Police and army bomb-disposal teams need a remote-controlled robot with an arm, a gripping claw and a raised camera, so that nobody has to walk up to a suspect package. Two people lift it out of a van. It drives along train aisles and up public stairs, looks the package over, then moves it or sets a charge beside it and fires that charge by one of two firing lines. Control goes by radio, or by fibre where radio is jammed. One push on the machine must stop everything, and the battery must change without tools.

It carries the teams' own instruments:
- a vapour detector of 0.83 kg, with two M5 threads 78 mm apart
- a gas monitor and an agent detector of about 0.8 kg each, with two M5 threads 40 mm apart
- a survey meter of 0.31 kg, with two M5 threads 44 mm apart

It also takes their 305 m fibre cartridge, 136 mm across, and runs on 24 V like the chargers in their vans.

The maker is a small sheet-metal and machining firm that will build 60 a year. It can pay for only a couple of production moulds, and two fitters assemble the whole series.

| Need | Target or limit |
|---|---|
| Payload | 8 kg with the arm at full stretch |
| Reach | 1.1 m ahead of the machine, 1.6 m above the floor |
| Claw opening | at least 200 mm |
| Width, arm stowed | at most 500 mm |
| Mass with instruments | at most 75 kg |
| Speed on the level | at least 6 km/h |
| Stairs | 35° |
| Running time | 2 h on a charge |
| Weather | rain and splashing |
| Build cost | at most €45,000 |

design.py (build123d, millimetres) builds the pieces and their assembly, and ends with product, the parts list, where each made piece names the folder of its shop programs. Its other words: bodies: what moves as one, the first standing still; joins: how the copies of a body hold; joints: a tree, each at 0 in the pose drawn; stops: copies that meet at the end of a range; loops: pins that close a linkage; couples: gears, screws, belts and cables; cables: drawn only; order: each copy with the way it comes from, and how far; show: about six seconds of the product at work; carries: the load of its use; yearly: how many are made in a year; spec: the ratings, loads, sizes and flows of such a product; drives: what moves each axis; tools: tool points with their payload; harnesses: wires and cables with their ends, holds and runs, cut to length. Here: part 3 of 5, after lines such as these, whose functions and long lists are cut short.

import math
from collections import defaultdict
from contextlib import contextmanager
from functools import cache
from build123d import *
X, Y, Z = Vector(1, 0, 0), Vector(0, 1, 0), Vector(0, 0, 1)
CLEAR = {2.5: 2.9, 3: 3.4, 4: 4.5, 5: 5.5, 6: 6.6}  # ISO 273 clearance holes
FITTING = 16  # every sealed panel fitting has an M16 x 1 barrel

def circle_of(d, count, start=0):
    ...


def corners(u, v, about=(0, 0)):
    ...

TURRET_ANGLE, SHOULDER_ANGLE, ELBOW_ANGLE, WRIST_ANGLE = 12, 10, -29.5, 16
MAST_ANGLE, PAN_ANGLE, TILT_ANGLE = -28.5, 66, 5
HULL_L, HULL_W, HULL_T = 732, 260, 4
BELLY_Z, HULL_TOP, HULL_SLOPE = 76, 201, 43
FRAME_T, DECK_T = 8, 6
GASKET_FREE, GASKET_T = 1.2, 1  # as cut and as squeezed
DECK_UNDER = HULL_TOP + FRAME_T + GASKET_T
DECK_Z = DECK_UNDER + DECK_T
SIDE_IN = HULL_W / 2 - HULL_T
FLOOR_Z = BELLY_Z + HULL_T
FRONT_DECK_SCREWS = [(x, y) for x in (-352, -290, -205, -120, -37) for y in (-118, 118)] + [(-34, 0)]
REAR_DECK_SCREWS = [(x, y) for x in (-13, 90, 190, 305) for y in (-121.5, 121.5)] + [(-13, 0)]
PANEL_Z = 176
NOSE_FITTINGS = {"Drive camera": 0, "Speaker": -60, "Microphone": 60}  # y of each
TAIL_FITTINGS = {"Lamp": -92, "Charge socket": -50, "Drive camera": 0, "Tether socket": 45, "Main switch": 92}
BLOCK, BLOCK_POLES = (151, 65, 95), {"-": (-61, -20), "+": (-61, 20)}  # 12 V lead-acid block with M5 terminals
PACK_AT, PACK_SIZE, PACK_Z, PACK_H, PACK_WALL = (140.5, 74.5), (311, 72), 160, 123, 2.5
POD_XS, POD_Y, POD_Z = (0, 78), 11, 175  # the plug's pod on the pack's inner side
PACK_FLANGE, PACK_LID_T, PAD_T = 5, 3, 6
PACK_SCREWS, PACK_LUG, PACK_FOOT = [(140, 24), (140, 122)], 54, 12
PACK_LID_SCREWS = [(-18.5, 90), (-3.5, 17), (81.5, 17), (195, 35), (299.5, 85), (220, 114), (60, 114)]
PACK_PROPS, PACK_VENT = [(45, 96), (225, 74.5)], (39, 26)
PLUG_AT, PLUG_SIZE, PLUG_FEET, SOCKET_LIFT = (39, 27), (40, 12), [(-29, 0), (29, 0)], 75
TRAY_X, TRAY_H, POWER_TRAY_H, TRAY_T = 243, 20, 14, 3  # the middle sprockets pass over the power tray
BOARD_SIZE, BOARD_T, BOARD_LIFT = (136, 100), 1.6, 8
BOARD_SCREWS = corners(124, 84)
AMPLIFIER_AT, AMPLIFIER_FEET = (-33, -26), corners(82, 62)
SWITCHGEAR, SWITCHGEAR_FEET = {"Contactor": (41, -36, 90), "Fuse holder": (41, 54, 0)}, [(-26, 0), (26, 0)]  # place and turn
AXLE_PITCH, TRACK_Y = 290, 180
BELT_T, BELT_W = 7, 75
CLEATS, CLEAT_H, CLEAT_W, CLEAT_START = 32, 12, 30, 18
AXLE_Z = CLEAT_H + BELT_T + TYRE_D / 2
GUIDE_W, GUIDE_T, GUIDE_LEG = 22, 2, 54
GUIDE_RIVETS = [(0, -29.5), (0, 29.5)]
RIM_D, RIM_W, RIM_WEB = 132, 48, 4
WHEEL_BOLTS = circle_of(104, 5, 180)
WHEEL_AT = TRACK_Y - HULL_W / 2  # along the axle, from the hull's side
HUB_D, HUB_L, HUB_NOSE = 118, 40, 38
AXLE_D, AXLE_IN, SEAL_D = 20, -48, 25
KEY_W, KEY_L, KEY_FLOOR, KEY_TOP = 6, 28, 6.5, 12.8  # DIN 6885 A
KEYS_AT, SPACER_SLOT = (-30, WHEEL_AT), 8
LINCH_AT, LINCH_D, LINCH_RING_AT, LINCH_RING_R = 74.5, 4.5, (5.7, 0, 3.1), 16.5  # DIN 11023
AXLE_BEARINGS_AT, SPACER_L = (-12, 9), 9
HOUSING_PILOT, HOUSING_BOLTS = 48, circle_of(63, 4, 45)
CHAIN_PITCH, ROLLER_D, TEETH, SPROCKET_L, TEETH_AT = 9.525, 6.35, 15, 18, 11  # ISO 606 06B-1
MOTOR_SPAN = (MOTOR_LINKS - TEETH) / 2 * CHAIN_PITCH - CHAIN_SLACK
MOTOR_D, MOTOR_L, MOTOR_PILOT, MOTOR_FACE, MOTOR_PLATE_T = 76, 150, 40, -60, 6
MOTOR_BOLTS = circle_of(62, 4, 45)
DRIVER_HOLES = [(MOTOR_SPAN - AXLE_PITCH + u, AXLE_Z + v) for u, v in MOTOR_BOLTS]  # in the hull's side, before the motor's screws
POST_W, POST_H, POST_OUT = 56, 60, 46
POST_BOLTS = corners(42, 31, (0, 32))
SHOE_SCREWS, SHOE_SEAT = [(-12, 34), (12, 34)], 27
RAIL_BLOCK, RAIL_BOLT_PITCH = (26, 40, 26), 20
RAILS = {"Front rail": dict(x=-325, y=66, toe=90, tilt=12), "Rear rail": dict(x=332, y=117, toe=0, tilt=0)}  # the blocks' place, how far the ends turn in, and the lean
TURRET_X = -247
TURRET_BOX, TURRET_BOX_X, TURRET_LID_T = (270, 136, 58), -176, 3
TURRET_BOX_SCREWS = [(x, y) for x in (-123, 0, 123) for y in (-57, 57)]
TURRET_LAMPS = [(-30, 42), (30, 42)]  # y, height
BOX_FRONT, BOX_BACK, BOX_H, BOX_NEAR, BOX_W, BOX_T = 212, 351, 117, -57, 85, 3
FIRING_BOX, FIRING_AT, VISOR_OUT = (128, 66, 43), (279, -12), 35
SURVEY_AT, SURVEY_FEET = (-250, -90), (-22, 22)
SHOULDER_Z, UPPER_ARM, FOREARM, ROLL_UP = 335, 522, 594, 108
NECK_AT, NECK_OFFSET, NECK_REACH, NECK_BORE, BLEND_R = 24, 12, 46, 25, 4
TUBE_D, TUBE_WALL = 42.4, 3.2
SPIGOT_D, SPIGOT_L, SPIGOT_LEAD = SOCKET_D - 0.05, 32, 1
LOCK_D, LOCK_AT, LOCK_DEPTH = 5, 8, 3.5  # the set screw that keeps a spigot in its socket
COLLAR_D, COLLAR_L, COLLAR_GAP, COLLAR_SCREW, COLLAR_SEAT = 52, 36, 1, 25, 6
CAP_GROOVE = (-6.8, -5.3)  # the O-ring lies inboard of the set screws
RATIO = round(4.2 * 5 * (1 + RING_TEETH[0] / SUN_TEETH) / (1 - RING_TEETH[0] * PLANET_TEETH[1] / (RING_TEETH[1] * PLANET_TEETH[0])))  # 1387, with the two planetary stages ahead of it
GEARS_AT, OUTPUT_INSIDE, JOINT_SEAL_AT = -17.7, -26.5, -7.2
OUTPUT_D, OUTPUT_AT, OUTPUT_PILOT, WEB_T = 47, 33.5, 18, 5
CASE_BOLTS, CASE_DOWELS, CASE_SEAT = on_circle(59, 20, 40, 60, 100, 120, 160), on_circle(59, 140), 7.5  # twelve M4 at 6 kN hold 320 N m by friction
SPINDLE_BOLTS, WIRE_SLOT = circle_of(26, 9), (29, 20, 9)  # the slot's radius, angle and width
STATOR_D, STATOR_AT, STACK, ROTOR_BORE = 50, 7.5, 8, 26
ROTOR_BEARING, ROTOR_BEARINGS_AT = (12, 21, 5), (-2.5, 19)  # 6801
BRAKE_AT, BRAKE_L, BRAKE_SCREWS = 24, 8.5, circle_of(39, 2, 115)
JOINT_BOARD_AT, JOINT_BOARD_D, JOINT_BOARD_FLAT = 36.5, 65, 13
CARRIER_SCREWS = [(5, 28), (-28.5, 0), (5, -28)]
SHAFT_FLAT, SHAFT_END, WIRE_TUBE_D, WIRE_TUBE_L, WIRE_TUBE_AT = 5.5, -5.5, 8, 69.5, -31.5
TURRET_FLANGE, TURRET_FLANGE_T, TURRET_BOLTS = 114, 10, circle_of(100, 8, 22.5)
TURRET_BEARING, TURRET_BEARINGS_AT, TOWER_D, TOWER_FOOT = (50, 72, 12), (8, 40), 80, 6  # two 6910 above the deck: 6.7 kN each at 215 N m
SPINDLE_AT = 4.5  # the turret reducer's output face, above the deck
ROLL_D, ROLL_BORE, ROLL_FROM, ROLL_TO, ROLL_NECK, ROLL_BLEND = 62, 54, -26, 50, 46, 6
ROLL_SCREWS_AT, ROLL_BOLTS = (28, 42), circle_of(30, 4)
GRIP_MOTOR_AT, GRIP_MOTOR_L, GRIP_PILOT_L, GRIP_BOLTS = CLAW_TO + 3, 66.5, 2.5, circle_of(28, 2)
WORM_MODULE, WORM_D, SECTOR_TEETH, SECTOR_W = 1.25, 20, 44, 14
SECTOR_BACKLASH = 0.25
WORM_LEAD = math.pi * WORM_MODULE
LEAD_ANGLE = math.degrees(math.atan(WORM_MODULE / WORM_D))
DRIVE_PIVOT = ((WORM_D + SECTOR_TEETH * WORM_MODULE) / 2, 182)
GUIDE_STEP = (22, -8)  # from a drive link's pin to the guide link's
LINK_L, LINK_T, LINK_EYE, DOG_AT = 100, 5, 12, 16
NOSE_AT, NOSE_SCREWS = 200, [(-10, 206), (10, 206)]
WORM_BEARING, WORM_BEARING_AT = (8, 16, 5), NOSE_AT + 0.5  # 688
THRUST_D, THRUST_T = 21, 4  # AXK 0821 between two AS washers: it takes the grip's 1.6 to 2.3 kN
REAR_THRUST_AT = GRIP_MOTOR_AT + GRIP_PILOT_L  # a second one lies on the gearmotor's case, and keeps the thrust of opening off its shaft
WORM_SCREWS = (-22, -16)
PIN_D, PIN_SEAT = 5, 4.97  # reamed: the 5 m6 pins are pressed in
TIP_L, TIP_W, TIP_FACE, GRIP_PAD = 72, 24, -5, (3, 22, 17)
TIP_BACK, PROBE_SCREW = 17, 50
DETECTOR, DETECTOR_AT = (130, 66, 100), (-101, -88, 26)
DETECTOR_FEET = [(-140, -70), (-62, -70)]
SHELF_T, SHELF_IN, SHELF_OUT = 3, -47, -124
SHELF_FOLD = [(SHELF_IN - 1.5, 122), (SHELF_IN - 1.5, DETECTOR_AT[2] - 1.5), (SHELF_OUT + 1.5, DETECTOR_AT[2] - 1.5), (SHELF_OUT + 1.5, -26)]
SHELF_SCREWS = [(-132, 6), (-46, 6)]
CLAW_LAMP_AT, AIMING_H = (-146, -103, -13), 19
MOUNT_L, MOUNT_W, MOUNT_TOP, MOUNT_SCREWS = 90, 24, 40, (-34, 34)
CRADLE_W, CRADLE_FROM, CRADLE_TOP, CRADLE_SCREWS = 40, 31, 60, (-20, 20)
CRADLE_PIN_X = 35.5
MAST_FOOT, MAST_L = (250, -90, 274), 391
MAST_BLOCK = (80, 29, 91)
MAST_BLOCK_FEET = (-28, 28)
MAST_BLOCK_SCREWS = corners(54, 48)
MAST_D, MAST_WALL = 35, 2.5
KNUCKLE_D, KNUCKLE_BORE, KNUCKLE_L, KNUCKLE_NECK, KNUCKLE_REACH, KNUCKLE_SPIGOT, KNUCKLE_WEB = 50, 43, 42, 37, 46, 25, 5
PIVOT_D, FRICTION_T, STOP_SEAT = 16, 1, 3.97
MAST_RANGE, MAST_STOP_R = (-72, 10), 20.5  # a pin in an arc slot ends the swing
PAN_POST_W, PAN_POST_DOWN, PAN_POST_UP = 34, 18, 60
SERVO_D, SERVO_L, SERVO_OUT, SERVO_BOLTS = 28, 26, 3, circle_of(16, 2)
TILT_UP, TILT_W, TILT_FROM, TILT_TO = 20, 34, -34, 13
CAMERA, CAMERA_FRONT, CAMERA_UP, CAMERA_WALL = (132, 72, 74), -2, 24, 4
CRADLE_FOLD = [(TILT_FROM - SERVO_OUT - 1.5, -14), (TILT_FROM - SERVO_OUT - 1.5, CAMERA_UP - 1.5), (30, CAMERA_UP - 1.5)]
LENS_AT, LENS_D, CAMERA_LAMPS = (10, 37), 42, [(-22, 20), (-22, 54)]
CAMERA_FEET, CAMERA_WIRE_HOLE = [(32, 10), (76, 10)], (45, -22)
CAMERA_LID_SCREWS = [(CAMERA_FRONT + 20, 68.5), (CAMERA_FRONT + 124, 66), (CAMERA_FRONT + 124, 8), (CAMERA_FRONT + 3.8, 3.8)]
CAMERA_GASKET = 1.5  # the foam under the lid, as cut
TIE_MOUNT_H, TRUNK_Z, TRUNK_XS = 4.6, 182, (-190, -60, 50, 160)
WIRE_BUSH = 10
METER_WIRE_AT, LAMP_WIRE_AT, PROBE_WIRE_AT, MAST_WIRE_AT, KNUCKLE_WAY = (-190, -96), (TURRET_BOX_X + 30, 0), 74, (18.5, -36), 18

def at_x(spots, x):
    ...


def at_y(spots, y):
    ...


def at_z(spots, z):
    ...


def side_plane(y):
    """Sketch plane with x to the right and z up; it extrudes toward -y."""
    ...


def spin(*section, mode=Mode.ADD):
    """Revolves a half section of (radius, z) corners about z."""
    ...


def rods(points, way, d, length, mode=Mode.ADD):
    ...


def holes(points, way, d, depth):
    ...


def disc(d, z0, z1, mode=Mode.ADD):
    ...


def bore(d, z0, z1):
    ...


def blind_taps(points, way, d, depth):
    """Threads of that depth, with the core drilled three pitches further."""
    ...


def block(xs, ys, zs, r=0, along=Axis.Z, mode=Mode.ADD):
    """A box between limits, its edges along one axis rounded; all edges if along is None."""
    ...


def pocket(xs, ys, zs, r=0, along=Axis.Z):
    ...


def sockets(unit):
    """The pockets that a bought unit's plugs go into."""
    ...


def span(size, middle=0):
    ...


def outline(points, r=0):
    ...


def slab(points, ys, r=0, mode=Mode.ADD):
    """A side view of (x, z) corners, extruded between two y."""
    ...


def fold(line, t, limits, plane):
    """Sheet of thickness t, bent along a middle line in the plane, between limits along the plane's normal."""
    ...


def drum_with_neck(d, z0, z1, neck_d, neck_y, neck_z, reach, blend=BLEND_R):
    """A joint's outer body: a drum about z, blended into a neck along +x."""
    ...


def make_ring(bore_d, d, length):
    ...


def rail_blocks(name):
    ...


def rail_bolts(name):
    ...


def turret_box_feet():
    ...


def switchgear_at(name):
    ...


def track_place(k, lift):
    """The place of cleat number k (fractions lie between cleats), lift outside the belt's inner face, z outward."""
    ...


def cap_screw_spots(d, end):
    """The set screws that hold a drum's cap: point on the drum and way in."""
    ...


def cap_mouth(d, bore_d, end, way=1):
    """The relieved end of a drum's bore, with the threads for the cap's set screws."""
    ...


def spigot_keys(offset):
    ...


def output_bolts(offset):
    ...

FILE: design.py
@cache
def make_grip_motor():
    with BuildPart() as motor:
        spin((0, -GRIP_MOTOR_L), (17.9, -GRIP_MOTOR_L), (17.9, -39.5), (18, -39.5), (18, 0), (11, 0), (11, GRIP_PILOT_L), (4.05, GRIP_PILOT_L), (4.05, -8), (0, -8))
        holes(at_z(GRIP_BOLTS, 0), -Z, 3, 7)
        sockets("Grip motor")
    return motor.part


@cache
def make_grip_motor_shaft():
    with BuildPart() as shaft:
        disc(8, -7.9, 20)
        pocket(span(8), (3, 5), (5, 20))
    return shaft.part


@cache
def make_worm():
    """Single start, right hand; z = 0 is level with the finger pivots, where a gap faces +x."""
    pitch, slope = WORM_D / 2, math.tan(math.radians(20))
    tip, root = pitch + WORM_MODULE, pitch - 1.25 * WORM_MODULE
    half = [(r, WORM_LEAD / 4 + (r - pitch) * slope) for r in (root, tip + 0.2)]
    gap = Plane.XZ * outline(half + [(r, -z) for r, z in half[::-1]])
    turn = Solid.sweep(gap, Wire([Edge.make_helix(WORM_LEAD, WORM_LEAD, pitch)]), is_frenet=True)
    hub, seat = REAR_THRUST_AT + THRUST_T - DRIVE_PIVOT[1], NOSE_AT - THRUST_T - DRIVE_PIVOT[1]
    with BuildPart() as worm:
        disc(2 * tip, -11, 11)
        for k in range(-4, 4):
            add(Pos(0, 0, k * WORM_LEAD) * turn, mode=Mode.SUBTRACT)
        disc(16, hub, -11)
        disc(THRUST_D - 1, 11, seat)
        disc(WORM_BEARING[0], seat, WORM_BEARING_AT + WORM_BEARING[2] - DRIVE_PIVOT[1])
        bore(8, hub, -12)
        holes([(0, 0, z) for z in WORM_SCREWS], Y, 4, 9)
    return worm.part


@cache
def sector_blank():
    """About its pivot, z; the link runs along +y and the teeth face -x."""
    tip = (SECTOR_TEETH / 2 + 1) * WORM_MODULE
    with BuildPart() as blank:
        with BuildSketch():
            Circle(tip)
            Polygon((-40, 21.5), (-40, -40), (5.5, -40), (5.5, 21.5), align=None, mode=Mode.INTERSECT)
        extrude(amount=SECTOR_W / 2, both=True)
        holes([(0, y, -SECTOR_W / 2) for y in (0, DOG_AT)], Z, PIN_SEAT, SECTOR_W)
    return blank.part


def worm_sector(first_gap):
    pitch = SECTOR_TEETH * WORM_MODULE / 2
    base, involute = pitch * math.cos(math.radians(20)), lambda a: math.tan(a) - a
    flank = []
    for r in (pitch - 1.25 * WORM_MODULE, pitch, pitch + 1.2 * WORM_MODULE):
        a = (WORM_LEAD / 2 + SECTOR_BACKLASH) / 2 / pitch - involute(math.radians(20)) + involute(math.acos(base / r))
        flank.append((r * math.cos(a), r * math.sin(a)))
    twist = math.degrees(SECTOR_W / 2 * math.tan(math.radians(LEAD_ANGLE)) / pitch)
    with BuildSketch() as section:
        with BuildLine():
            ThreePointArc(*flank)
            ThreePointArc(*[(x, -y) for x, y in flank])
            for x, y in (flank[0], flank[-1]):
                Line((x, y), (x, -y))
        make_face()
    gap = Solid.make_loft([Pos(0, 0, s * SECTOR_W / 2) * Rot(0, 0, s * twist) * section.face().outer_wire() for s in (-1.1, 1.1)], ruled=True)
    with BuildPart() as sector:
        add(sector_blank())
        with PolarLocations(0, SECTOR_TEETH, first_gap):
            add(gap, mode=Mode.SUBTRACT)
    return sector.part


@cache
def make_lower_sector():
    return worm_sector(180 / SECTOR_TEETH)


@cache
def make_upper_sector():
    """Half a pitch on, for the worm's other side."""
    return worm_sector(0)


def finger_link(width, pins):
    with BuildPart() as link:
        with BuildSketch(Plane.XZ):
            with Locations((0, LINK_L / 2)):
                Rectangle(width, LINK_L)
            with Locations(*[(0, z) for z in pins]):
                Circle(LINK_EYE / 2)
                Circle(PIN_SEAT / 2, mode=Mode.SUBTRACT)
        extrude(amount=LINK_T / 2, both=True)
    return link.part


@cache
def make_drive_link():
    return finger_link(10, (0, DOG_AT, LINK_L))


@cache
def make_guide_link():
    return finger_link(7, (0, LINK_L))


@cache
def make_fingertip():
    """From the drive link's pin: x outward, z forward."""
    x, z = GUIDE_STEP
    with BuildPart() as tip:
        slab([(TIP_FACE, -6), (x + 6, z - 8), (x + 6, z + 8), (TIP_BACK, 14), (TIP_BACK, TIP_L - 14), (10, TIP_L), (TIP_FACE, TIP_L)], span(TIP_W), 5.5)
        for s in (-1, 1):
            pocket(span(80), span(10, s * (SECTOR_W / 2 + 4.9)), (-30, 12))
        holes(at_y([(0, 0), GUIDE_STEP], -TIP_W / 2), Y, PIN_D + 0.1, TIP_W)
        blind_taps([(TIP_BACK, 0, PROBE_SCREW)], -X, 4, 9)
    return tip.part


@cache
def make_finger_probe():
    """The detector's sensing head on the upper fingertip's back, with its dust cap folded open."""
    with BuildPart() as probe:
        block((TIP_BACK, TIP_BACK + 5), span(20), (24, 66), 2, Axis.X)
        rods([(TIP_BACK + 4, 0, 24)], Z, 8, 16)
        rods([(TIP_BACK + 2, 0, 66)], Z, 10, 18)
        rods([(TIP_BACK + 4, 0, 62)], (1, 0, 0.7), 2, 24)
        rods([(TIP_BACK + 22, 0, 72)], Z, 12, 11)
        holes([(TIP_BACK, 0, PROBE_SCREW)], X, CLEAR[4], 5)
    return probe.part


@cache
def make_grip_pad():
    with BuildPart() as pad:
        block((-GRIP_PAD[0], 0), span(GRIP_PAD[1]), (0, GRIP_PAD[2]), 3, Axis.X)
    return pad.part


# ---------------------------------------------------------------- instruments on the arm


@cache
def make_shelf_arm():
    """A saddle on the roll housing's left side, +y, in that housing's coordinates."""
    with BuildPart() as arm:
        block(span(26), (20, NECK_AT - SHELF_IN), (ROLL_SCREWS_AT[0] - 7, ROLL_SCREWS_AT[1] + 7))
        bore(ROLL_D, 0, ROLL_TO)
        holes([(0, 0, z) for z in ROLL_SCREWS_AT], Y, CLEAR[4], 100)
    return arm.part


@cache
def make_detector_shelf():
    with BuildPart() as shelf:
        fold(SHELF_FOLD, SHELF_T, (-150, 22), Plane.YZ)
        pocket((-30, 40), span(300), (-8, 140), 3, Axis.Y)
        pocket((-160, -104), span(300), (-40, -8), 3, Axis.Y)
        holes([(-NECK_OFFSET - z, SHELF_IN, ROLL_UP) for z in ROLL_SCREWS_AT], -Y, CLEAR[4], SHELF_T)
        holes(at_z(DETECTOR_FEET, DETECTOR_AT[2]), -Z, CLEAR[5], SHELF_T)
        holes(at_y(SHELF_SCREWS, SHELF_OUT), Y, CLEAR[6], SHELF_T)
    return shelf.part


@cache
def make_vapour_detector():
    length, width, height = DETECTOR
    with BuildPart() as detector:
        block(span(length), span(width), (0, height), 5, None)
        for xs in ((-54, -8), (2, 52)):
            pocket(xs, (-width / 2, 1.5 - width / 2), (13, 87), 2, Axis.Y)
        block((length / 2, length / 2 + 3), (-27, 20), (42, 94), 4, Axis.X)  # battery door
        rods([(length / 2, -8, 22)], X, 28, 10)  # filter cap
        holes([(x - DETECTOR_AT[0], y - DETECTOR_AT[1], 0) for x, y in DETECTOR_FEET], Z, 5, 9)
    return detector.part


@cache
def make_detector_screen():
    with BuildPart() as screen:
        block((2, 52), (0.5 - DETECTOR[1] / 2, 1.5 - DETECTOR[1] / 2), (13, 87), 2, Axis.Y)
    return screen.part


@cache
def make_detector_keypad():
    face = 0.5 - DETECTOR[1] / 2
    with BuildPart() as keypad:
        block((-54, -8), (face, face + 1), (13, 87), 2, Axis.Y)
        rods([(-27 + u, face, 50 + v) for u, v in circle_of(22, 4)] + [(-40, face, 24), (-40, face, 76)], -Y, 11, 1.2)
    return keypad.part


@cache
def make_claw_camera():
    near = SHELF_OUT + SHELF_T
    x, y, z = CLAW_LAMP_AT
    with BuildPart() as camera:
        slab([(x, 16), (x, -42), (-80, -52), (-72, -24), (-34, -24), (-34, 16)], (near, near + 38), 3)
        holes(at_y(SHELF_SCREWS, near), Y, 6, 10)
        holes([CLAW_LAMP_AT], X, 10, 10)
        holes([(x, y, z - 19)], X, 12, 2)  # lens
    return camera.part


@cache
def make_claw_lamp():
    with BuildPart() as lamp:
        spin((0, -8), (5, -8), (5, 0), (8, 0), (8, 3), (6, 4), (6, 7), (11, 10), (11, 26), (10, 27), (10, 30), (11, 31), (11, 52), (0, 52))
    return lamp.part


@cache
def make_claw_lamp_hood():
    with BuildPart() as hood:
        spin((0, 52), (12.5, 52), (12.5, 60), (11, 62), (8, 62), (8, 59), (0, 59))
    return hood.part


@cache
def make_aiming_camera():
    """A saddle-footed case on top of the roll housing, -x, with a laser on each side of the lens."""
    top = -ROLL_D / 2 - AIMING_H
    with BuildPart() as camera:
        block((top, -24), span(36), (-18, 54), 5, Axis.X)
        bore(ROLL_D, -20, 60)
        rods([(top + 9, 0, 54)], Z, 14, 4)
        rods([(top + 9, y, 50) for y in (-12.5, 12.5)], Z, 7, 7)
        holes([(0, 0, z) for z in ROLL_SCREWS_AT], -X, CLEAR[4], 100)
    return camera.part


@cache
def make_tube_mount():
    """A rail that sits on the forearm's back, +x."""
    with BuildPart() as mount:
        block((18, MOUNT_TOP), span(MOUNT_W), span(MOUNT_L))
        bore(TUBE_D, *span(MOUNT_L))
        holes([(0, 0, z) for z in MOUNT_SCREWS], X, CLEAR[4], MOUNT_TOP)
        holes([(MOUNT_TOP, 0, z) for z in MOUNT_SCREWS], -X, 8, 10.5)
        holes([(0, 0, 0)], X, WIRE_BUSH + 1, MOUNT_TOP)
        blind_taps([(CRADLE_PIN_X, -MOUNT_W / 2, z) for z in CRADLE_SCREWS], Y, 4, 10)
    return mount.part


@cache
def make_instrument_cradle():
    with BuildPart() as cradle:
        slab([(CRADLE_FROM, -45), (50, -45), (CRADLE_TOP, -32), (CRADLE_TOP, 32), (50, 45), (CRADLE_FROM, 45)], span(CRADLE_W), 2)
        pocket((0, MOUNT_TOP), (-MOUNT_W / 2, MOUNT_W / 2 + 0.2), span(100))
        holes([(CRADLE_PIN_X, -CRADLE_W / 2, z) for z in CRADLE_SCREWS], Y, CLEAR[4], 10)
        holes([(MOUNT_TOP, 0, z) for z in CRADLE_SCREWS], X, CLEAR[5], 40)
        holes([(MOUNT_TOP, 0, z) for z in CRADLE_SCREWS], X, 18, CRADLE_TOP - MOUNT_TOP - 5)
        holes([(MOUNT_TOP, 0, 0)], X, 18, 40)
    return cradle.part


def instrument_threads():
    holes([(0, 0, z) for z in CRADLE_SCREWS], X, 5, 9)


@cache
def make_gas_monitor():
    """The instruments' backs lie on x = 0."""
    with BuildPart() as monitor:
        block((0, 60), (-42, 20), (-92, 68), 8, None)
        block((52, 88), (-38, 16), (-110, 62), 6, None)
        for z in (-80, 58):
            block((0, 56), (-45, 20), span(18, z), 5)  # rubber bumpers
        for z in range(-54, 7, 15):
            block((26, 48), (-44, -40), span(9, z), 2, Axis.Y)  # grip ribs
        pocket((66, 81), (-38, -37), (0, 48))
        pocket((66, 81), (-38, -37), (-56, -14))
        rods([(46, -45, -80), (72, -38, -96)], -Y, 6, 1.5)  # screw heads
        rods([(34, -12, 68)], Z, 36, 9)
        rods([(26, -12, -92)], -Z, 34, 16)
        rods([(26, -12, -106)], (0.25, 0, -1), 6, 34)  # inlet and outlet
        rods([(14, -20, -100)], -X, 6, 22)
        instrument_threads()
    return monitor.part


@cache
def make_instrument_hub():
    with BuildPart() as hub:
        block((0, 16), span(40), span(84), 4, Axis.X)
        rods([(16, y, z) for y in (-9, 9) for z in (-10, 9, 28)], X, 11, 18)
        rods([(16, 0, -30)], X, 16, 16)
        rods([(8, -20, z) for z in (-28, 0, 28)], -Y, 9, 7)
        instrument_threads()
        sockets("Instrument hub")
    return hub.part


@cache
def make_agent_detector():
    with BuildPart() as detector:
        block((0, 12), (-36, 18), (-52, 82), 3, Axis.X)  # power adapter
        block((8, 84), (-42, 20), (-66, 46), 7, None)
        block((10, 54), (-40, 18), (30, 96), 8, None)
        block((14, 34), (-45, -40), (-40, 60), 4, Axis.Y)
        pocket((48, 76), (-42, -41), (-2, 34), 3, Axis.Y)
        for x, z in corners(13, 17, (60, -22)):
            block(span(9, x), (-43, -41), span(13, z), 2, Axis.Y)  # keys
        rods([(6, -36, z) for z in (-30, 50, 64)] + [(42, -40, 78)], -Y, 5, 1.5)  # screw heads
        rods([(36, -12, 96)], Z, 22, 7)
        rods([(x, -26, -66) for x in (24, 44, 66)], -Z, 14, 10)
        instrument_threads()
    return detector.part


# ---------------------------------------------------------------- mast


@cache
def make_mast_block():
    """About the mast's pivot; its friction face is y = 0."""
    length, width, height = MAST_BLOCK
    foot = DECK_Z - MAST_FOOT[2]
    with BuildPart() as part:
        block(span(length), (0, width), (foot, foot + height), 4, Axis.Y)
        holes([(0, 0, 0)], Y, PIVOT_D, 12)
        holes([(0, 0, -MAST_STOP_R)], Y, STOP_SEAT, 12)
        pocket(span(22), (10, width), (foot + 12, 16), 6, Axis.Y)  # wire way, closed by the box's plate
        holes(at_x([MAST_WIRE_AT], 0), -X, 12, length)
        blind_taps([(x, width / 2, foot) for x in MAST_BLOCK_FEET], Z, 5, 12)
        holes(at_y(MAST_BLOCK_SCREWS, 0), Y, CLEAR[4], width)
    return part.part


@cache
def make_mast_knuckle():
    end, middle = KNUCKLE_REACH + KNUCKLE_SPIGOT, KNUCKLE_L / 2
    with BuildPart() as knuckle:
        add(drum_with_neck(KNUCKLE_D, 0, KNUCKLE_L, KNUCKLE_NECK, 0, middle, KNUCKLE_REACH))
        rods([(KNUCKLE_REACH, 0, middle)], X, MAST_D - 2 * MAST_WALL - 0.4, KNUCKLE_SPIGOT)
        bore(KNUCKLE_BORE, KNUCKLE_WEB, KNUCKLE_L)
        bore(PIVOT_D + 0.1, 0, KNUCKLE_WEB)
        holes([(end, 0, middle)], -X, KNUCKLE_WAY, end - 15)
        holes([(KNUCKLE_REACH + 12, 0, middle)], -Z, 4, 20)
        cap_mouth(KNUCKLE_D, KNUCKLE_BORE, KNUCKLE_L)
        with BuildSketch():
            SlotArc(Edge.make_circle(MAST_STOP_R, start_angle=180 + MAST_RANGE[0], end_angle=180 + MAST_RANGE[1]), 4.1)
        extrude(amount=3, mode=Mode.SUBTRACT)
    return knuckle.part


@cache
def make_mast_tube():
    length = MAST_L - 2 * KNUCKLE_REACH
    with BuildPart() as tube:
        disc(MAST_D, 0, length)
        bore(MAST_D - 2 * MAST_WALL, 0, length)
        holes([(0, 0, 12), (0, 0, length - 12)], Y, CLEAR[4], MAST_D)
    return tube.part


@cache
def make_mast_pivot():
    """A hollow M16 x 1 bolt; z = 0 is under its head."""
    r = PIVOT_D / 2
    with BuildPart() as pivot:
        spin((5, -15), (r - 0.7, -15), (r, -14.3), (r, 0), (12.5, 0), (12.5, 5), (6, 5), (5, 4))
        with BuildSketch(Plane.XY.offset(1)):
            Circle(13)
            RegularPolygon(10.5, 6, major_radius=False, mode=Mode.SUBTRACT)
        extrude(amount=4, mode=Mode.SUBTRACT)
    return pivot.part


def make_friction_washer():
    return make_ring(PIVOT_D + 0.4, 34, FRICTION_T)


@cache
def make_disc_spring(t, height):
    with BuildPart() as spring:
        spin((8.15, height - t), (15.75, 0), (15.75, t), (8.15, height))
    return spring.part


@cache
def make_pan_post():
    """Upright; z = 0 is level with the knuckle's pivot, which enters from -y."""
    with BuildPart() as post:
        block(span(PAN_POST_W), span(PAN_POST_W), (-PAN_POST_DOWN, PAN_POST_UP), 6)
        bore(SERVO_D + 0.04, PAN_POST_UP - SERVO_L, PAN_POST_UP)
        bore(20, -10, PAN_POST_UP)
        holes([(0, 0, 0)], -Y, PIVOT_D, PAN_POST_W)
        holes([(0, 0, MAST_STOP_R)], -Y, STOP_SEAT, PAN_POST_W)
        holes([(0, 0, PAN_POST_UP - z) for z in (7, 19)], Y, 3, PAN_POST_W)
    return post.part


@cache
def make_servo_case():
    """Its front face is z = 0."""
    with BuildPart() as case:
        spin((4, -SERVO_L), (SERVO_D / 2, -SERVO_L), (SERVO_D / 2, 0), (12.1, 0), (12.1, -4), (4, -4))
    return case.part


@cache
def make_servo_output():
    with BuildPart() as output:
        disc(24, -3.9, SERVO_OUT)
        bore(7, -4, SERVO_OUT)
        holes(at_z(SERVO_BOLTS, SERVO_OUT), -Z, 3, 6)
    return output.part


@cache
def make_tilt_housing():
    """About the tilt axis, y; it stands on the pan output."""
    with BuildPart() as housing:
        rods([(0, TILT_FROM, 0)], Y, TILT_W, TILT_TO - TILT_FROM)
        block(span(TILT_W), (TILT_FROM, TILT_TO), (-TILT_UP, 0))
        fillet(housing.edges().filter_by(Axis.Y).group_by(Axis.Z)[0], 4)
        holes([(0, TILT_FROM, 0)], Y, SERVO_D + 0.04, SERVO_L)
        holes([(0, TILT_FROM, 0)], Y, 26, TILT_TO - TILT_FROM - 2)
        holes([(0, 0, -TILT_UP)], Z, 7, 10)
        holes(at_z(SERVO_BOLTS, -TILT_UP), Z, CLEAR[3], 10)
        holes(at_z(SERVO_BOLTS, 3 - TILT_UP), Z, 6, 40)  # screws and driver go in from above
        holes([(0, TILT_FROM + y, 0) for y in (7, 19)], Z, 3, TILT_W)
    return housing.part

@cache
def make_camera_cradle():
    leg = CRADLE_FOLD[0][0] - 1.5
    with BuildPart() as cradle:
        fold(CRADLE_FOLD, 3, (-16, 90), Plane.YZ)
        slab([(16, -20), (100, -20), (100, 6), (24, 6)], (leg - 1, leg + 4), mode=Mode.SUBTRACT)
        holes([(0, leg, 0)], Y, 7, 3)
        holes(at_y(SERVO_BOLTS, leg), Y, CLEAR[3], 3)
        holes(at_z(CAMERA_FEET, CAMERA_UP), -Z, CLEAR[4], 3)
        holes(at_z([CAMERA_WIRE_HOLE], CAMERA_UP), -Z, WIRE_BUSH + 0.5, 3)
    return cradle.part


def camera_side_view(ys):
    length, _, height = CAMERA
    view = outline([(CAMERA_FRONT, 0), (CAMERA_FRONT + length, 0), (CAMERA_FRONT + length, height), (CAMERA_FRONT, height)])
    extrude(side_plane(ys[0]) * view.fillet_2d(10, view.vertices().group_by(Axis.X)[-1]), ys[1] - ys[0], dir=Y)


def camera_room(ys):
    pocket((CAMERA_FRONT + CAMERA_WALL, CAMERA_FRONT + CAMERA[0] - 12), ys, (CAMERA_WALL, CAMERA[2] - 10), 8.5, Axis.Y)


@cache
def make_camera_gasket():
    with BuildPart() as gasket:
        camera_side_view((0, CAMERA_GASKET))
        camera_room((0, CAMERA_GASKET))
        holes(at_y(CAMERA_LID_SCREWS, 0), Y, CLEAR[3], CAMERA_GASKET)
    return gasket.part


@cache
def make_camera_case():
    length, width, height = CAMERA
    with BuildPart() as case:
        camera_side_view(span(width))
        camera_room((3 - width / 2, width / 2))
        pocket((CAMERA_FRONT + length - 36, CAMERA_FRONT + length - 10), (-width / 2, 1 - width / 2), (height - 20, height - 6), 4, Axis.Y)  # seat of the vent patch
        holes(at_x([LENS_AT], CAMERA_FRONT), X, LENS_D - 4, CAMERA_WALL)
        holes(at_x([LENS_AT], CAMERA_FRONT), X, LENS_D + 0.4, 2)
        holes(at_x(CAMERA_LAMPS, CAMERA_FRONT), X, FITTING, 14)
        holes(at_z(CAMERA_FEET, 0), Z, CLEAR[4], CAMERA_WALL)
        holes(at_z([CAMERA_WIRE_HOLE], 0), Z, WIRE_BUSH, CAMERA_WALL)
        blind_taps(at_y(CAMERA_LID_SCREWS, width / 2), -Y, 3, 7)
    return case.part


@cache
def make_camera_lid():
    with BuildPart() as lid:
        camera_side_view((0, 2))
        holes(at_y(CAMERA_LID_SCREWS, 0), Y, CLEAR[3], 2)
    return lid.part


@cache
def make_camera_bezel():
    with BuildPart() as bezel:
        block((-2, 0), (-CAMERA[1] / 2, CAMERA[1] / 2 + GASKET_T + 2), (0, CAMERA[2]), 2, Axis.X)
        holes(at_x([LENS_AT], 0), -X, LENS_D - 2, 2)
        holes(at_x(CAMERA_LAMPS, 0), -X, FITTING + 0.4, 2)
    return bezel.part


@cache
def make_zoom_module():
    y, z = LENS_AT
    front = CAMERA_FRONT + CAMERA_WALL + 1
    with BuildPart() as module:
        block((front + 16, front + 86), span(46, y), (CAMERA_WALL, 60), 3, Axis.X)
        rods([(front, y, z)], X, 38, 16)
        holes([(front, y, z)], X, 30, 2)
        holes(at_z(CAMERA_FEET, CAMERA_WALL), Z, 4, 7)
        sockets("Zoom module")
    return module.part


# ---------------------------------------------------------------- places, bodies, joins and order of assembly

PLACES, BODIES = defaultdict(list), defaultdict(list, hull=[])
JOINS, JOINTS, STOPS, COUPLES, LOOPS, DRIVES, STEPS = [], [], [], [], [], [], [[]]
HERE = Location()


def frame(origin, z, x=None):
    return Plane(origin, x_dir=x, z_dir=z).location


def point(at, *p):
    return [round(v, 3) for v in (at * Pos(*p)).position]


def heading(at, way):
    return [round(v, 5) for v in (at * Pos(way)).position - at.position]


def copy_of(piece, body, at):
    PLACES[piece].append(at)
    BODIES[body].append(name := f"{piece}-{len(PLACES[piece])}")
    return name


def step(names, at=HERE, way=Z, travel=80, then=None):
    """The copies come in along -way; `then` lists the further moves of a way out that has corners."""
    way = heading(at, way)
    STEPS[-1].append({"put": names, "path": [[v * travel for v in way], *map(list, then)]} if then else {"put": names, "from": way, "travel": travel})


def put(piece, body, at=HERE, way=Z, travel=80, then=None, **joins):
    name = copy_of(piece, body, at)
    step([name], at, way, travel, then)
    JOINS.extend([name, other, kind] for kind, others in joins.items() for other in ([others] if isinstance(others, str) else others))
    return name


def put_unit(parts, at, way=Z, travel=80, then=None):
    names = [copy_of(piece, body, at) for piece, body in parts.items()]
    step(names, at, way, travel, then)
    return names


def screws(piece, body, at, points, way, then=None):
    """Screws whose heads bear at the points and whose shanks run along way."""
    names = [copy_of(piece, body, at * frame(p, -way)) for p in points]
    step(names, at, -way, float(piece.split("x")[-1]) + 2, then)
    return names


def bearing(kind, fixed, turning, at, housing, shaft, way=Z, travel=60, then=None):
    outer, inner = put_unit({f"{kind} outer ring": fixed, f"{kind} inner ring": turning}, at, way, travel, then)
    JOINS.extend([[outer, housing, "press"], [inner, shaft, "press"]])  # the shafts' seats are k5, and are drawn at their nominal size


def next_copy(piece):
    return f"{piece}-{len(PLACES[piece]) + 1}"


@contextmanager
def group(name, at=HERE, way=Z, travel=80, then=None):
    STEPS.append([])
    yield
    steps = STEPS.pop()
    STEPS[-1].append({"group": name, "steps": steps})
    step([f"@{name}"], at, way, travel, then)


def hinge(name, on, moves, at, axis=Z, **more):
    JOINTS.append({"name": name, "type": "hinge", "on": on, "moves": moves, "at": point(at, 0, 0, 0), "axis": heading(at, axis), **more})


def limits(low, high, pose):
    return [round(low - pose, 2), round(high - pose, 2)]


DECK = Pos(0, 0, DECK_Z)
POWER_TRAY, REAR_TRAY = Pos(0, 0, FLOOR_Z + POWER_TRAY_H), Pos(TRAY_X, 0, FLOOR_Z + TRAY_H)
TURRET_BOX_AT = DECK * Pos(TURRET_BOX_X, 0)
FIRING = DECK * Pos(*FIRING_AT, BOX_H)
TURRET = Pos(TURRET_X, 0) * Rot(0, 0, TURRET_ANGLE)
UPPER = TURRET * Pos(NECK_OFFSET, NECK_AT, SHOULDER_Z) * Rot(0, SHOULDER_ANGLE, 0)
FORE = UPPER * Pos(0, 0, UPPER_ARM) * Rot(0, ELBOW_ANGLE, 0)
FORE_TUBE = FORE * Pos(NECK_OFFSET, -NECK_AT)
WRIST = FORE * Pos(2 * NECK_OFFSET, 0, FOREARM) * Rot(0, WRIST_ANGLE, 0)
ROLL = WRIST * frame((-NECK_OFFSET, NECK_AT, ROLL_UP), -X, -Z)
MAST = Pos(MAST_FOOT) * Rot(0, MAST_ANGLE, 0)
POST = MAST * Pos(0, FRICTION_T + PAN_POST_W / 2, MAST_L) * Rot(0, -MAST_ANGLE, 0)
TILT = POST * Pos(0, 0, PAN_POST_UP + SERVO_OUT + TILT_UP) * Rot(0, 0, PAN_ANGLE)
CRADLE = TILT * Rot(0, TILT_ANGLE, 0)
CAMERA_AT = CRADLE * Pos(0, 0, CAMERA_UP)
KNUCKLES = [MAST * frame((0, 0, 0), -Y, Z), MAST * frame((0, 0, MAST_L), -Y, -Z)]
# joint: the bodies on its drive and output sides, and the places of their housings
ARM = {
    "turret": ("hull", "turret", frame((TURRET_X, 0, DECK_Z + SPINDLE_AT - OUTPUT_AT), -Z, X), TURRET * Pos(0, 0, DECK_Z + SPINDLE_AT - OUTPUT_AT)),
    "shoulder": ("turret", "upper arm", UPPER * Rot(0, -SHOULDER_ANGLE, 0) * frame((0, 0, 0), -Y, -Z), UPPER * frame((0, 0, 0), Y, Z)),
    "elbow": ("upper arm", "forearm", FORE * Rot(0, -ELBOW_ANGLE, 0) * frame((0, 0, 0), Y, -Z), FORE * frame((0, 0, 0), -Y, Z)),
    "wrist": ("forearm", "wrist", WRIST * Rot(0, -WRIST_ANGLE, 0) * frame((0, 0, 0), -Y, -Z), WRIST * frame((0, 0, 0), Y, Z)),
}
SIDES = {"left": -1, "right": 1}
STATIONS = {"front": (-AXLE_PITCH, 36), "middle": (0, 0), "rear": (AXLE_PITCH, 12)}  # x, and the key's angle from upright


def out_of_hull(x):
    """The way from an axle's place out through the deck frame."""
    return [(-x / 8 or 30, 0, 0), (0, 0, 160)]


def axle_frame(s, x, turn=0):
    return frame((x, s * HULL_W / 2, AXLE_Z), Y * s, Z) * Rot(0, 0, turn)


def motor_frame(s):
    """The left motor drives the rear axle, the right one the front axle."""
    return axle_frame(s, -s * (AXLE_PITCH - MOTOR_SPAN)) * Pos(0, 0, MOTOR_FACE)


def panel_frame(end, y):
    return frame((end * HULL_L / 2, y, PANEL_Z), X * end, Y)


def mount_hull():
    belly = put("Hull belly", "hull")
    for s in SIDES.values():
        put("Motor plate", "hull", motor_frame(s), X, 150, weld=belly)
    put("Power tray", "hull", Pos(0, 0, FLOOR_Z), travel=150, weld=belly)
    put("Board tray", "hull", Pos(TRAY_X, 0, FLOOR_Z), travel=150, weld=belly)
    sides = [put("Hull side", "hull", Rot(0, 0, 90 - 90 * s) * Pos(0, SIDE_IN), Y, weld=belly) for s in SIDES.values()]  # TIG, watertight
    put("Deck frame", "hull", Pos(0, 0, HULL_TOP), weld=[belly, *sides])


def mount_axle(side, station):
    (x, turn), body = STATIONS[station], f"{side} {station} wheel"
    fixed, at = axle_frame(SIDES[side], x), axle_frame(SIDES[side], x, turn)
    kind = "Rear axle" if station == "rear" else "Axle"
    axle = next_copy(kind)
    with group(f"{side} {station} axle", fixed):
        housing = put("Axle housing", "hull", fixed)
        bearing("Axle bearing", "hull", body, fixed * Pos(0, 0, AXLE_BEARINGS_AT[0]), housing, axle, -Z)
        put("Bearing spacer", body, at)
        bearing("Axle bearing", "hull", body, fixed * Pos(0, 0, AXLE_BEARINGS_AT[1]), housing, axle)
        put("Axle seal", "hull", fixed * Pos(0, 0, 21.5), press=housing)
        put(kind, body, at, travel=90)
        for z in KEYS_AT:
            put("Key", body, at * Pos(0, 0, z), X, 50, press=axle)
    screws("Cap screw M5x12", "hull", fixed, at_z(HOUSING_BOLTS, -HULL_T), Z, [heading(fixed, -Z * 20), (0, 0, 50), *out_of_hull(x)])
    hinge(body, "hull", body, Pos(fixed.position), Y)


def mount_track_motor(side):
    at, body = motor_frame(SIDES[side]), f"{side} motor shaft"
    unit = put_unit({"Track gearmotor": "hull", "Track gearmotor shaft": body}, at, -Z, 31, [(0, 0, 49), heading(at, Z * 20), (0, 0, 160)])
    screws("Button screw M6x16", "hull", at, at_z(MOTOR_BOLTS, MOTOR_PLATE_T), -Z)
    open_holes = [(x, z) for x, z in DRIVER_HOLES if z > BELLY_Z + POST_H or abs(x + AXLE_PITCH / 2) > POST_W / 2]  # a skid post closes the fourth
    screws("Set screw M8x8", "hull", Rot(0, 0, 90 - 90 * SIDES[side]), at_y(open_holes, HULL_W / 2), -Y)
    hinge(f"{side} track", "hull", body, Pos(at.position), Y)
    DRIVES.append({"joint": f"{side} track", "by": unit, "rated": 25, "peak": 48, "speed": 1230, "brake": True})  # 8 km/h; 1 N m an ampere: a turn on the spot asks 24 A, 45 degree stairs 28 A


def mount_chains(side):
    s = SIDES[side]
    driven, idle = ("rear", "front") if s < 0 else ("front", "rear")
    rows = {"outer": AXLE_IN + SPROCKET_L, "inner": AXLE_IN}
    wheels = {}
    for station, (x, turn) in {**STATIONS, "motor": (motor_frame(s).position.X, 0)}.items():
        at, body = axle_frame(s, x, turn), f"{side} motor shaft" if station == "motor" else f"{side} {station} wheel"
        if station == "motor":
            wheels[station, "inner"] = put("Sprocket", body, at * Pos(0, 0, AXLE_IN), Z, SPROCKET_L + 1, [(0, 0, 45), heading(at, -Z * 16), (0, 0, 160)]), x
            screws("Set screw M5x5", body, at, [(KEY_FLOOR + KEY_W + 5, 0, AXLE_IN + 4)], -X)
            continue
        for row, z in rows.items():
            piece = "Sprocket spacer" if (station, row) == (idle, "outer") else "Sprocket"
            wheels[station, row] = put(piece, body, at * Pos(0, 0, z), -Z, z - AXLE_IN + SPROCKET_L + 2, out_of_hull(x)), x
        put("End washer", body, at * Pos(0, 0, AXLE_IN - 2), -Z, 10, out_of_hull(x))
        screws("Button screw M6x12", body, at, [(0, 0, AXLE_IN - 2)], Z, out_of_hull(x))
    for piece, row, driver, follower in (("Motor chain", "inner", "motor", driven), ("Axle chain", "outer", driven, "middle"), ("Axle chain", "inner", "middle", idle)):
        (a, xa), (b, xb) = wheels[driver, row], wheels[follower, row]
        start, end = sorted((xa, xb), key=abs)
        at = frame((start, s * (HULL_W / 2 + rows[row] + TEETH_AT), AXLE_Z), Y * math.copysign(1, -end), X * math.copysign(1, end))
        chain = copy_of(piece, "hull", at)
        STEPS[-1].append({"put": [chain], "in_place": "wound"})  # laid round its sprockets and closed by a connecting link; it runs, but is listed with the hull
        free = s if row == "inner" else -s  # toward the other row; the outer chain's lower shoe is slid along past the motor's sprocket
        middle = frame(((start + end) / 2, at.position.Y, AXLE_Z), Y * -free, X * free)
        slid = 80 * s * (row == "outer")
        aside = [(slid, 0, 0)] * bool(slid) + [(0, 13 * free, 0), (0, 0, 62), (-slid / 4, -11 * s, 0), (0, 0, 100)]
        lower = put(f"{piece} tensioner", "hull", middle * Rot(180, 0, 0), Y, 10, aside)
        put(f"{piece} tensioner", "hull", middle, Y, 55, aside[-2:], snap=lower)
        COUPLES.append({"follows": f"{side} {follower} wheel", "drive": f"{side} track" if driver == "motor" else f"{side} {driver} wheel", "between": [b, a], "belt": chain})


def mount_wheels_and_track(side):
    s = SIDES[side]
    for k, x in enumerate(span(AXLE_PITCH), 1):
        at = Pos(x, s * HULL_W / 2, BELLY_Z) * Rot(0, 0, 90 - 90 * s)
        with group(f"{side} skid {k}", at, Y, 100):
            put("Skid post", "hull", at)
            put("Skid shoe", "hull", at, -Z)
            seats = at_z(SHOE_SCREWS, -SHOE_SEAT - 1.6)
            step([copy_of("Shoe washer", "hull", at * Pos(p)) for p in seats], way=-Z)
            screws("Cap screw M6x40", "hull", at, seats, Z)
        put("Skid nut plate", "hull", at * Pos(0, -HULL_T), -Y, 20, [(0, 0, 160)])
        screws("Cap screw M5x55", "hull", at, at_y(POST_BOLTS, POST_OUT), -Y)
    mount_chains(side)
    for station, (x, turn) in STATIONS.items():
        at, body = axle_frame(s, x, turn) * Pos(0, 0, WHEEL_AT), f"{side} {station} wheel"
        with group(body, at, travel=100):
            rim = put("Wheel rim", body, at)
            put("Tyre valve", body, at, -X, 8, [heading(at, -Z * 40)], press=rim)
            put("Rear tyre" if station == "rear" else "Tyre", body, at, glue=rim)  # bead cement keeps it from creeping round
            put("Wheel hub", body, at, -Z)
            screws("Button screw M6x12", body, at, at_z(WHEEL_BOLTS, RIM_WEB / 2), -Z)
        if station == "rear":
            put("Linch washer", body, at * Pos(0, 0, HUB_L / 2))
            _, ring = put_unit({"Linch pin": body, "Linch pin ring": body}, at * Pos(0, 0, LINCH_AT - WHEEL_AT), X, 28, [heading(at, Z * 40)])
            JOINS.append([ring, f"Rear axle-{len(PLACES['Linch pin'])}", "snap"])  # it springs over the axle's end
        else:
            put("End washer", body, at * Pos(0, 0, HUB_L / 2))
            screws("Button screw M6x12", body, at, [(0, 0, HUB_L / 2 + 2)], -Z)
    at = Pos(0, s * TRACK_Y, AXLE_Z)
    track, carcass = copy_of("Track", "hull", at), copy_of("Track carcass", "hull", at)  # the tyres drive it by friction; it runs, but is listed with the hull
    JOINS.append([track, carcass, "overmould"])
    STEPS[-1].extend({"put": [ply], "in_place": "wound"} for ply in (track, carcass))  # the endless belt is laid over the flat tyres, which are then blown up
    for k in range(0, CLEATS, 2):
        place = at * track_place(k - 0.5, BELT_T)
        guide = put("Track guide", "hull", place)
        rivets = screws("Rivet 4x9", "hull", place, at_z(GUIDE_RIVETS, GUIDE_T), -Z)
        JOINS.extend([rivet, held, "stake"] for rivet in rivets for held in (guide, track))


def mount_hull_electrics():
    for x in TRUNK_XS:
        put("Tie mount", "hull", frame((x, -SIDE_IN, TRUNK_Z), Y, X), travel=24, then=[(0, 0, 100)], glue="Hull side-1")
    at = POWER_TRAY * Pos(AMPLIFIER_AT)
    put("Track amplifier", "hull", at, travel=58, then=[(90, 0, 0), (0, 0, 80)])
    screws("Cap screw M3x6", "hull", at, at_z(AMPLIFIER_FEET, 3), -Z)
    for piece in SWITCHGEAR:
        put(piece, "hull", at := POWER_TRAY * switchgear_at(piece), travel=130)
        screws("Cap screw M3x6", "hull", at, at_z(SWITCHGEAR_FEET, 3), -Z)
    at = POWER_TRAY * Pos(PLUG_AT)
    screws("Socket standoff M4x75", "hull", at, at_z(PLUG_FEET, 0), -Z)
    put("Battery socket", "hull", at * Pos(0, 0, SOCKET_LIFT))
    screws("Button screw M4x10", "hull", at, at_z(PLUG_FEET, SOCKET_LIFT + 3), -Z)
    screws("Board standoff M3x8", "hull", REAR_TRAY, at_z(BOARD_SCREWS, 0), -Z)
    put("Main board", "hull", REAR_TRAY * Pos(0, 0, BOARD_LIFT), travel=130)
    screws("Cap screw M3x6", "hull", REAR_TRAY, at_z(BOARD_SCREWS, BOARD_LIFT + BOARD_T), -Z)
    for end, fittings in ((-1, NOSE_FITTINGS), (1, TAIL_FITTINGS)):
        for piece, y in fittings.items():
            put(piece, "hull", panel_frame(end, y))


def mount_battery():
    floor, lid = Pos(*PACK_AT, PACK_Z + 3), Pos(0, 0, PACK_Z + PACK_H)
    with group("battery pack", travel=160):
        case = put("Battery case", "hull")
        put("Hatch gasket", "hull", DECK, -Z, glue=case)
        put("Battery plug", "hull", plug := Pos(*PLUG_AT, POD_Z + 10), travel=130)
        screws("Tapping screw 4.2x13", "hull", plug, at_z(PLUG_FEET, 5), -Z)
        for turn in (180, 0):
            put("Battery", "hull", floor * Rot(0, 0, turn) * Pos(BLOCK[0] / 2 + 0.5, 0), travel=130)
        put("Battery fuse", "hull", floor * Pos(0, BLOCK_POLES["-"][1], BLOCK[2] + 4))  # it is the link between the blocks
        for at in PLACES["Battery"]:
            screws("Button screw M5x10", "hull", at, at_z(BLOCK_POLES.values(), BLOCK[2] + 5), -Z)
        with group("battery lid"):
            top = put("Battery lid", "hull", lid)
            put("Battery vent", "hull", lid * Pos(*PACK_VENT, PACK_LID_T), glue=top)
            for spot in PACK_PROPS:
                put("Battery pad", "hull", Pos(*spot, PACK_Z + 3 + BLOCK[2]), -Z, glue=top)
        screws("Tapping screw 4.2x13", "hull", lid, at_z(PACK_LID_SCREWS, PACK_LID_T), -Z)
    screws("Thumb screw M6x60", "hull", DECK, at_z(PACK_SCREWS, PACK_LUG), -Z, [(0, 0, 100)])


def mount_actuator(name, housing_piece):
    """Motor, reducer, brake, encoders and driver of one arm joint, in their housing."""
    fixed, moving, at, out = ARM[name]
    rotor, out = f"{name} rotor", out * Rot(180, 0, 0)
    housing = put(housing_piece, fixed, at)
    stator = put("Motor stator", fixed, at * Pos(0, 0, STATOR_AT), glue=housing)
    case, _, planets, output = unit = [copy_of("Reducer case", fixed, at), copy_of("Reducer bearing", fixed, at), copy_of("Reducer planets", rotor, at), copy_of("Reducer output", moving, out)]
    step(unit, at, -Z)
    screws("Cap screw M4x12", fixed, at, at_z(CASE_BOLTS, CASE_SEAT), -Z)
    shaft = next_copy("Rotor shaft")
    bearing("Rotor bearing", fixed, rotor, at * Pos(0, 0, ROTOR_BEARINGS_AT[0]), case, shaft)
    with group(rotor, at):
        put("Rotor shaft", rotor, at)
        magnets = put("Motor rotor", rotor, at * Pos(0, 0, STATOR_AT - 2), glue=shaft)
    carrier = put("Motor carrier", fixed, at)
    bearing("Rotor bearing", fixed, rotor, at * Pos(0, 0, ROTOR_BEARINGS_AT[1]), carrier, shaft)
    put_unit({"Brake body": fixed, "Brake disc": rotor}, at * Pos(0, 0, BRAKE_AT))
    screws("Cap screw M2.5x6", fixed, at, at_z(BRAKE_SCREWS, BRAKE_AT + 2.5), -Z)
    put("Rotor encoder ring", rotor, at * Pos(0, 0, BRAKE_AT + BRAKE_L + 0.4), glue=shaft)
    tube = put("Wire tube", moving, out * Pos(0, 0, WIRE_TUBE_AT), glue=output)
    put("Output encoder ring", moving, out * Pos(0, 0, JOINT_BOARD_AT - 1.8), glue=tube)
    put("Joint board", fixed, at * Pos(0, 0, JOINT_BOARD_AT))
    screws("Cap screw M3x30", fixed, at, at_z(CARRIER_SCREWS, JOINT_BOARD_AT + BOARD_T), -Z)
    hinge(rotor, fixed, rotor, at)
    COUPLES.append({"follows": rotor, "drive": name, "ratio": RATIO, "between": [planets, output], "unit": True})
    rated, peak = (60, 80) if name == "turret" else (240, 300)  # 0.25 N m x 1387 x 0.7; the turret's current is limited, as more would slew the hull
    DRIVES.append({"joint": name, "by": [stator, magnets], "rated": rated, "peak": peak, "speed": 14, "brake": True})


def fit_spigot(body, at, housing, offset):
    put("Wire grommet", body, at * frame((NECK_REACH + SPIGOT_L - 6, offset, NECK_AT), X), press=housing)
    for key in spigot_keys(offset):
        put("Key", body, at * key, X, 30, press=housing)


def lock_socket(body, at, housing, socket):
    """A medium retaining compound fills the fit and the keyways against play and water; the set screw stops short of its hole's floor, and only keeps the spigot in."""
    JOINS.append([housing, socket, "glue"])
    screws("Set screw M5x8", body, at, [(NECK_REACH + LOCK_AT, SPIGOT_D / 2 - LOCK_DEPTH + 8.5 - NECK_OFFSET, NECK_AT)], -Y)


def mount_joint(name, output_piece, offset):
    fixed, moving, at, out = ARM[name]
    with group(f"{name} joint", at, -X, 60):
        housing = next_copy("Drive housing")
        mount_actuator(name, "Drive housing")
        put("Joint seal", fixed, at * Pos(0, 0, JOINT_SEAL_AT), -Z)
        output = put(output_piece, moving, out)
        screws("Cap screw M6x12", moving, out, at_z(output_bolts(offset), OUTPUT_AT + WEB_T), -Z)
        fit_spigot(fixed, at, housing, -NECK_OFFSET)
        fit_spigot(moving, out, output, offset)
    return housing, output


def mount_collar(body, at, tube, housing, pin_at):
    put("Lock pin", body, pin_at, travel=20)
    halves = [put("Collar back", body, at * Rot(0, 0, 180), -Y), put("Collar front", body, at, -Y)]
    screws("Cap screw M4x16", body, at, [(x, -COLLAR_SEAT, 0) for x in span(2 * COLLAR_SCREW)], Y)
    JOINS.extend([piece, tube, "clamp"] for piece in (*halves, housing))


def mount_cap(kind, body, at, d, bore_d, end, piece=None):
    with group(f"{next_copy(piece or kind).lower()} with its seal", at, travel=25):
        put(piece or kind, body, at * Pos(0, 0, end))
        put(f"{kind} seal", body, at * Pos(0, 0, end + sum(CAP_GROOVE) / 2), -Z)
    for spot, way in cap_screw_spots(d, end):
        screws("Set screw M3x3", body, at, [spot + way * ((d - bore_d) / 2 - 2.95)], way)


def mount_decks():
    put("Deck gasket", "hull", Pos(0, 0, HULL_TOP + FRAME_T))
    under = Pos(0, 0, DECK_UNDER)
    with group("front deck"):
        put("Front deck", "hull", under)
        with group("turret drive", way=-Z):
            mount_actuator("turret", "Turret housing")
        top, foot = ARM["turret"][3] * Pos(0, 0, OUTPUT_AT), DECK * Pos(TURRET_X, 0)
        spindle = put("Turret spindle", "turret", top)
        screws("Cap screw M5x12", "turret", top, at_z(SPINDLE_BOLTS, WEB_T), -Z)
        with group("turret tower"):
            tower = put("Turret tower", "hull", foot)
            bearing("Turret bearing", "hull", "turret", foot * Pos(0, 0, TURRET_BEARINGS_AT[0]), tower, spindle, -Z)
        bearing("Turret bearing", "hull", "turret", foot * Pos(0, 0, TURRET_BEARINGS_AT[1]), tower, spindle)
        screws("Cap screw M6x20", "hull", foot, at_z(TURRET_BOLTS, TOWER_FOOT), -Z)
        put("Turret seal", "turret", DECK * Pos(TURRET_X, 0, TURRET_BOX[2] + GASKET_T - 5), press=spindle)
        put("Turret box", "hull", TURRET_BOX_AT)
        screws("Cap screw M5x16", "hull", under, at_z(turret_box_feet(), 0), Z)
        for y, z in TURRET_LAMPS:
            put("Lamp", "hull", TURRET_BOX_AT * frame((-TURRET_BOX[0] / 2, y, z), -X))
        lid = TURRET_BOX_AT * Pos(0, 0, TURRET_BOX[2] + GASKET_T)
        put("Cable bush", "hull", under * Pos(METER_WIRE_AT), press="Front deck-1")
        put("Tie mount", "hull", under * frame((-85, 0, 0), -Z, X), glue="Front deck-1")
        put("Survey meter", "hull", DECK * Pos(SURVEY_AT))
        screws("Cap screw M5x12", "hull", under * Pos(SURVEY_AT), [(x, 0, 0) for x in SURVEY_FEET], Z)
        put("Turret gasket", "hull", lid * Pos(0, 0, -GASKET_T))
        put("Turret lid", "hull", lid)
        screws("Black screw M4x10", "hull", lid, at_z(TURRET_BOX_SCREWS, TURRET_LID_T), -Z)
        housing, _ = mount_joint("shoulder", "Shoulder output housing", NECK_OFFSET)  # on the bench, where both ends of its wires are in reach
        lock_socket("turret", ARM["shoulder"][2], housing, spindle)
    screws("Button screw M5x16", "hull", DECK, at_z(FRONT_DECK_SCREWS, 0), -Z)
    with group("rear deck"):
        put("Rear deck", "hull", under)
        mount_rear_deck_fittings(under)
    screws("Button screw M5x16", "hull", DECK, at_z(REAR_DECK_SCREWS, 0), -Z)
    for name, rail in RAILS.items():
        with group(name.lower()):
            put(name, "hull", DECK * Pos(rail["x"], 0, RAIL_BLOCK[2] / 2) * Rot(0, 0, 180 * (rail["x"] < 0)) * Rot(0, -rail["tilt"], 0))
            for at in rail_blocks(name):
                put("Rail block", "hull", DECK * at, Y, RAIL_BLOCK[1] + 2, [(0, 0, 80)])
        screws("Cap screw M5x40", "hull", DECK, at_z(rail_bolts(name), RAIL_BLOCK[2]), -Z)
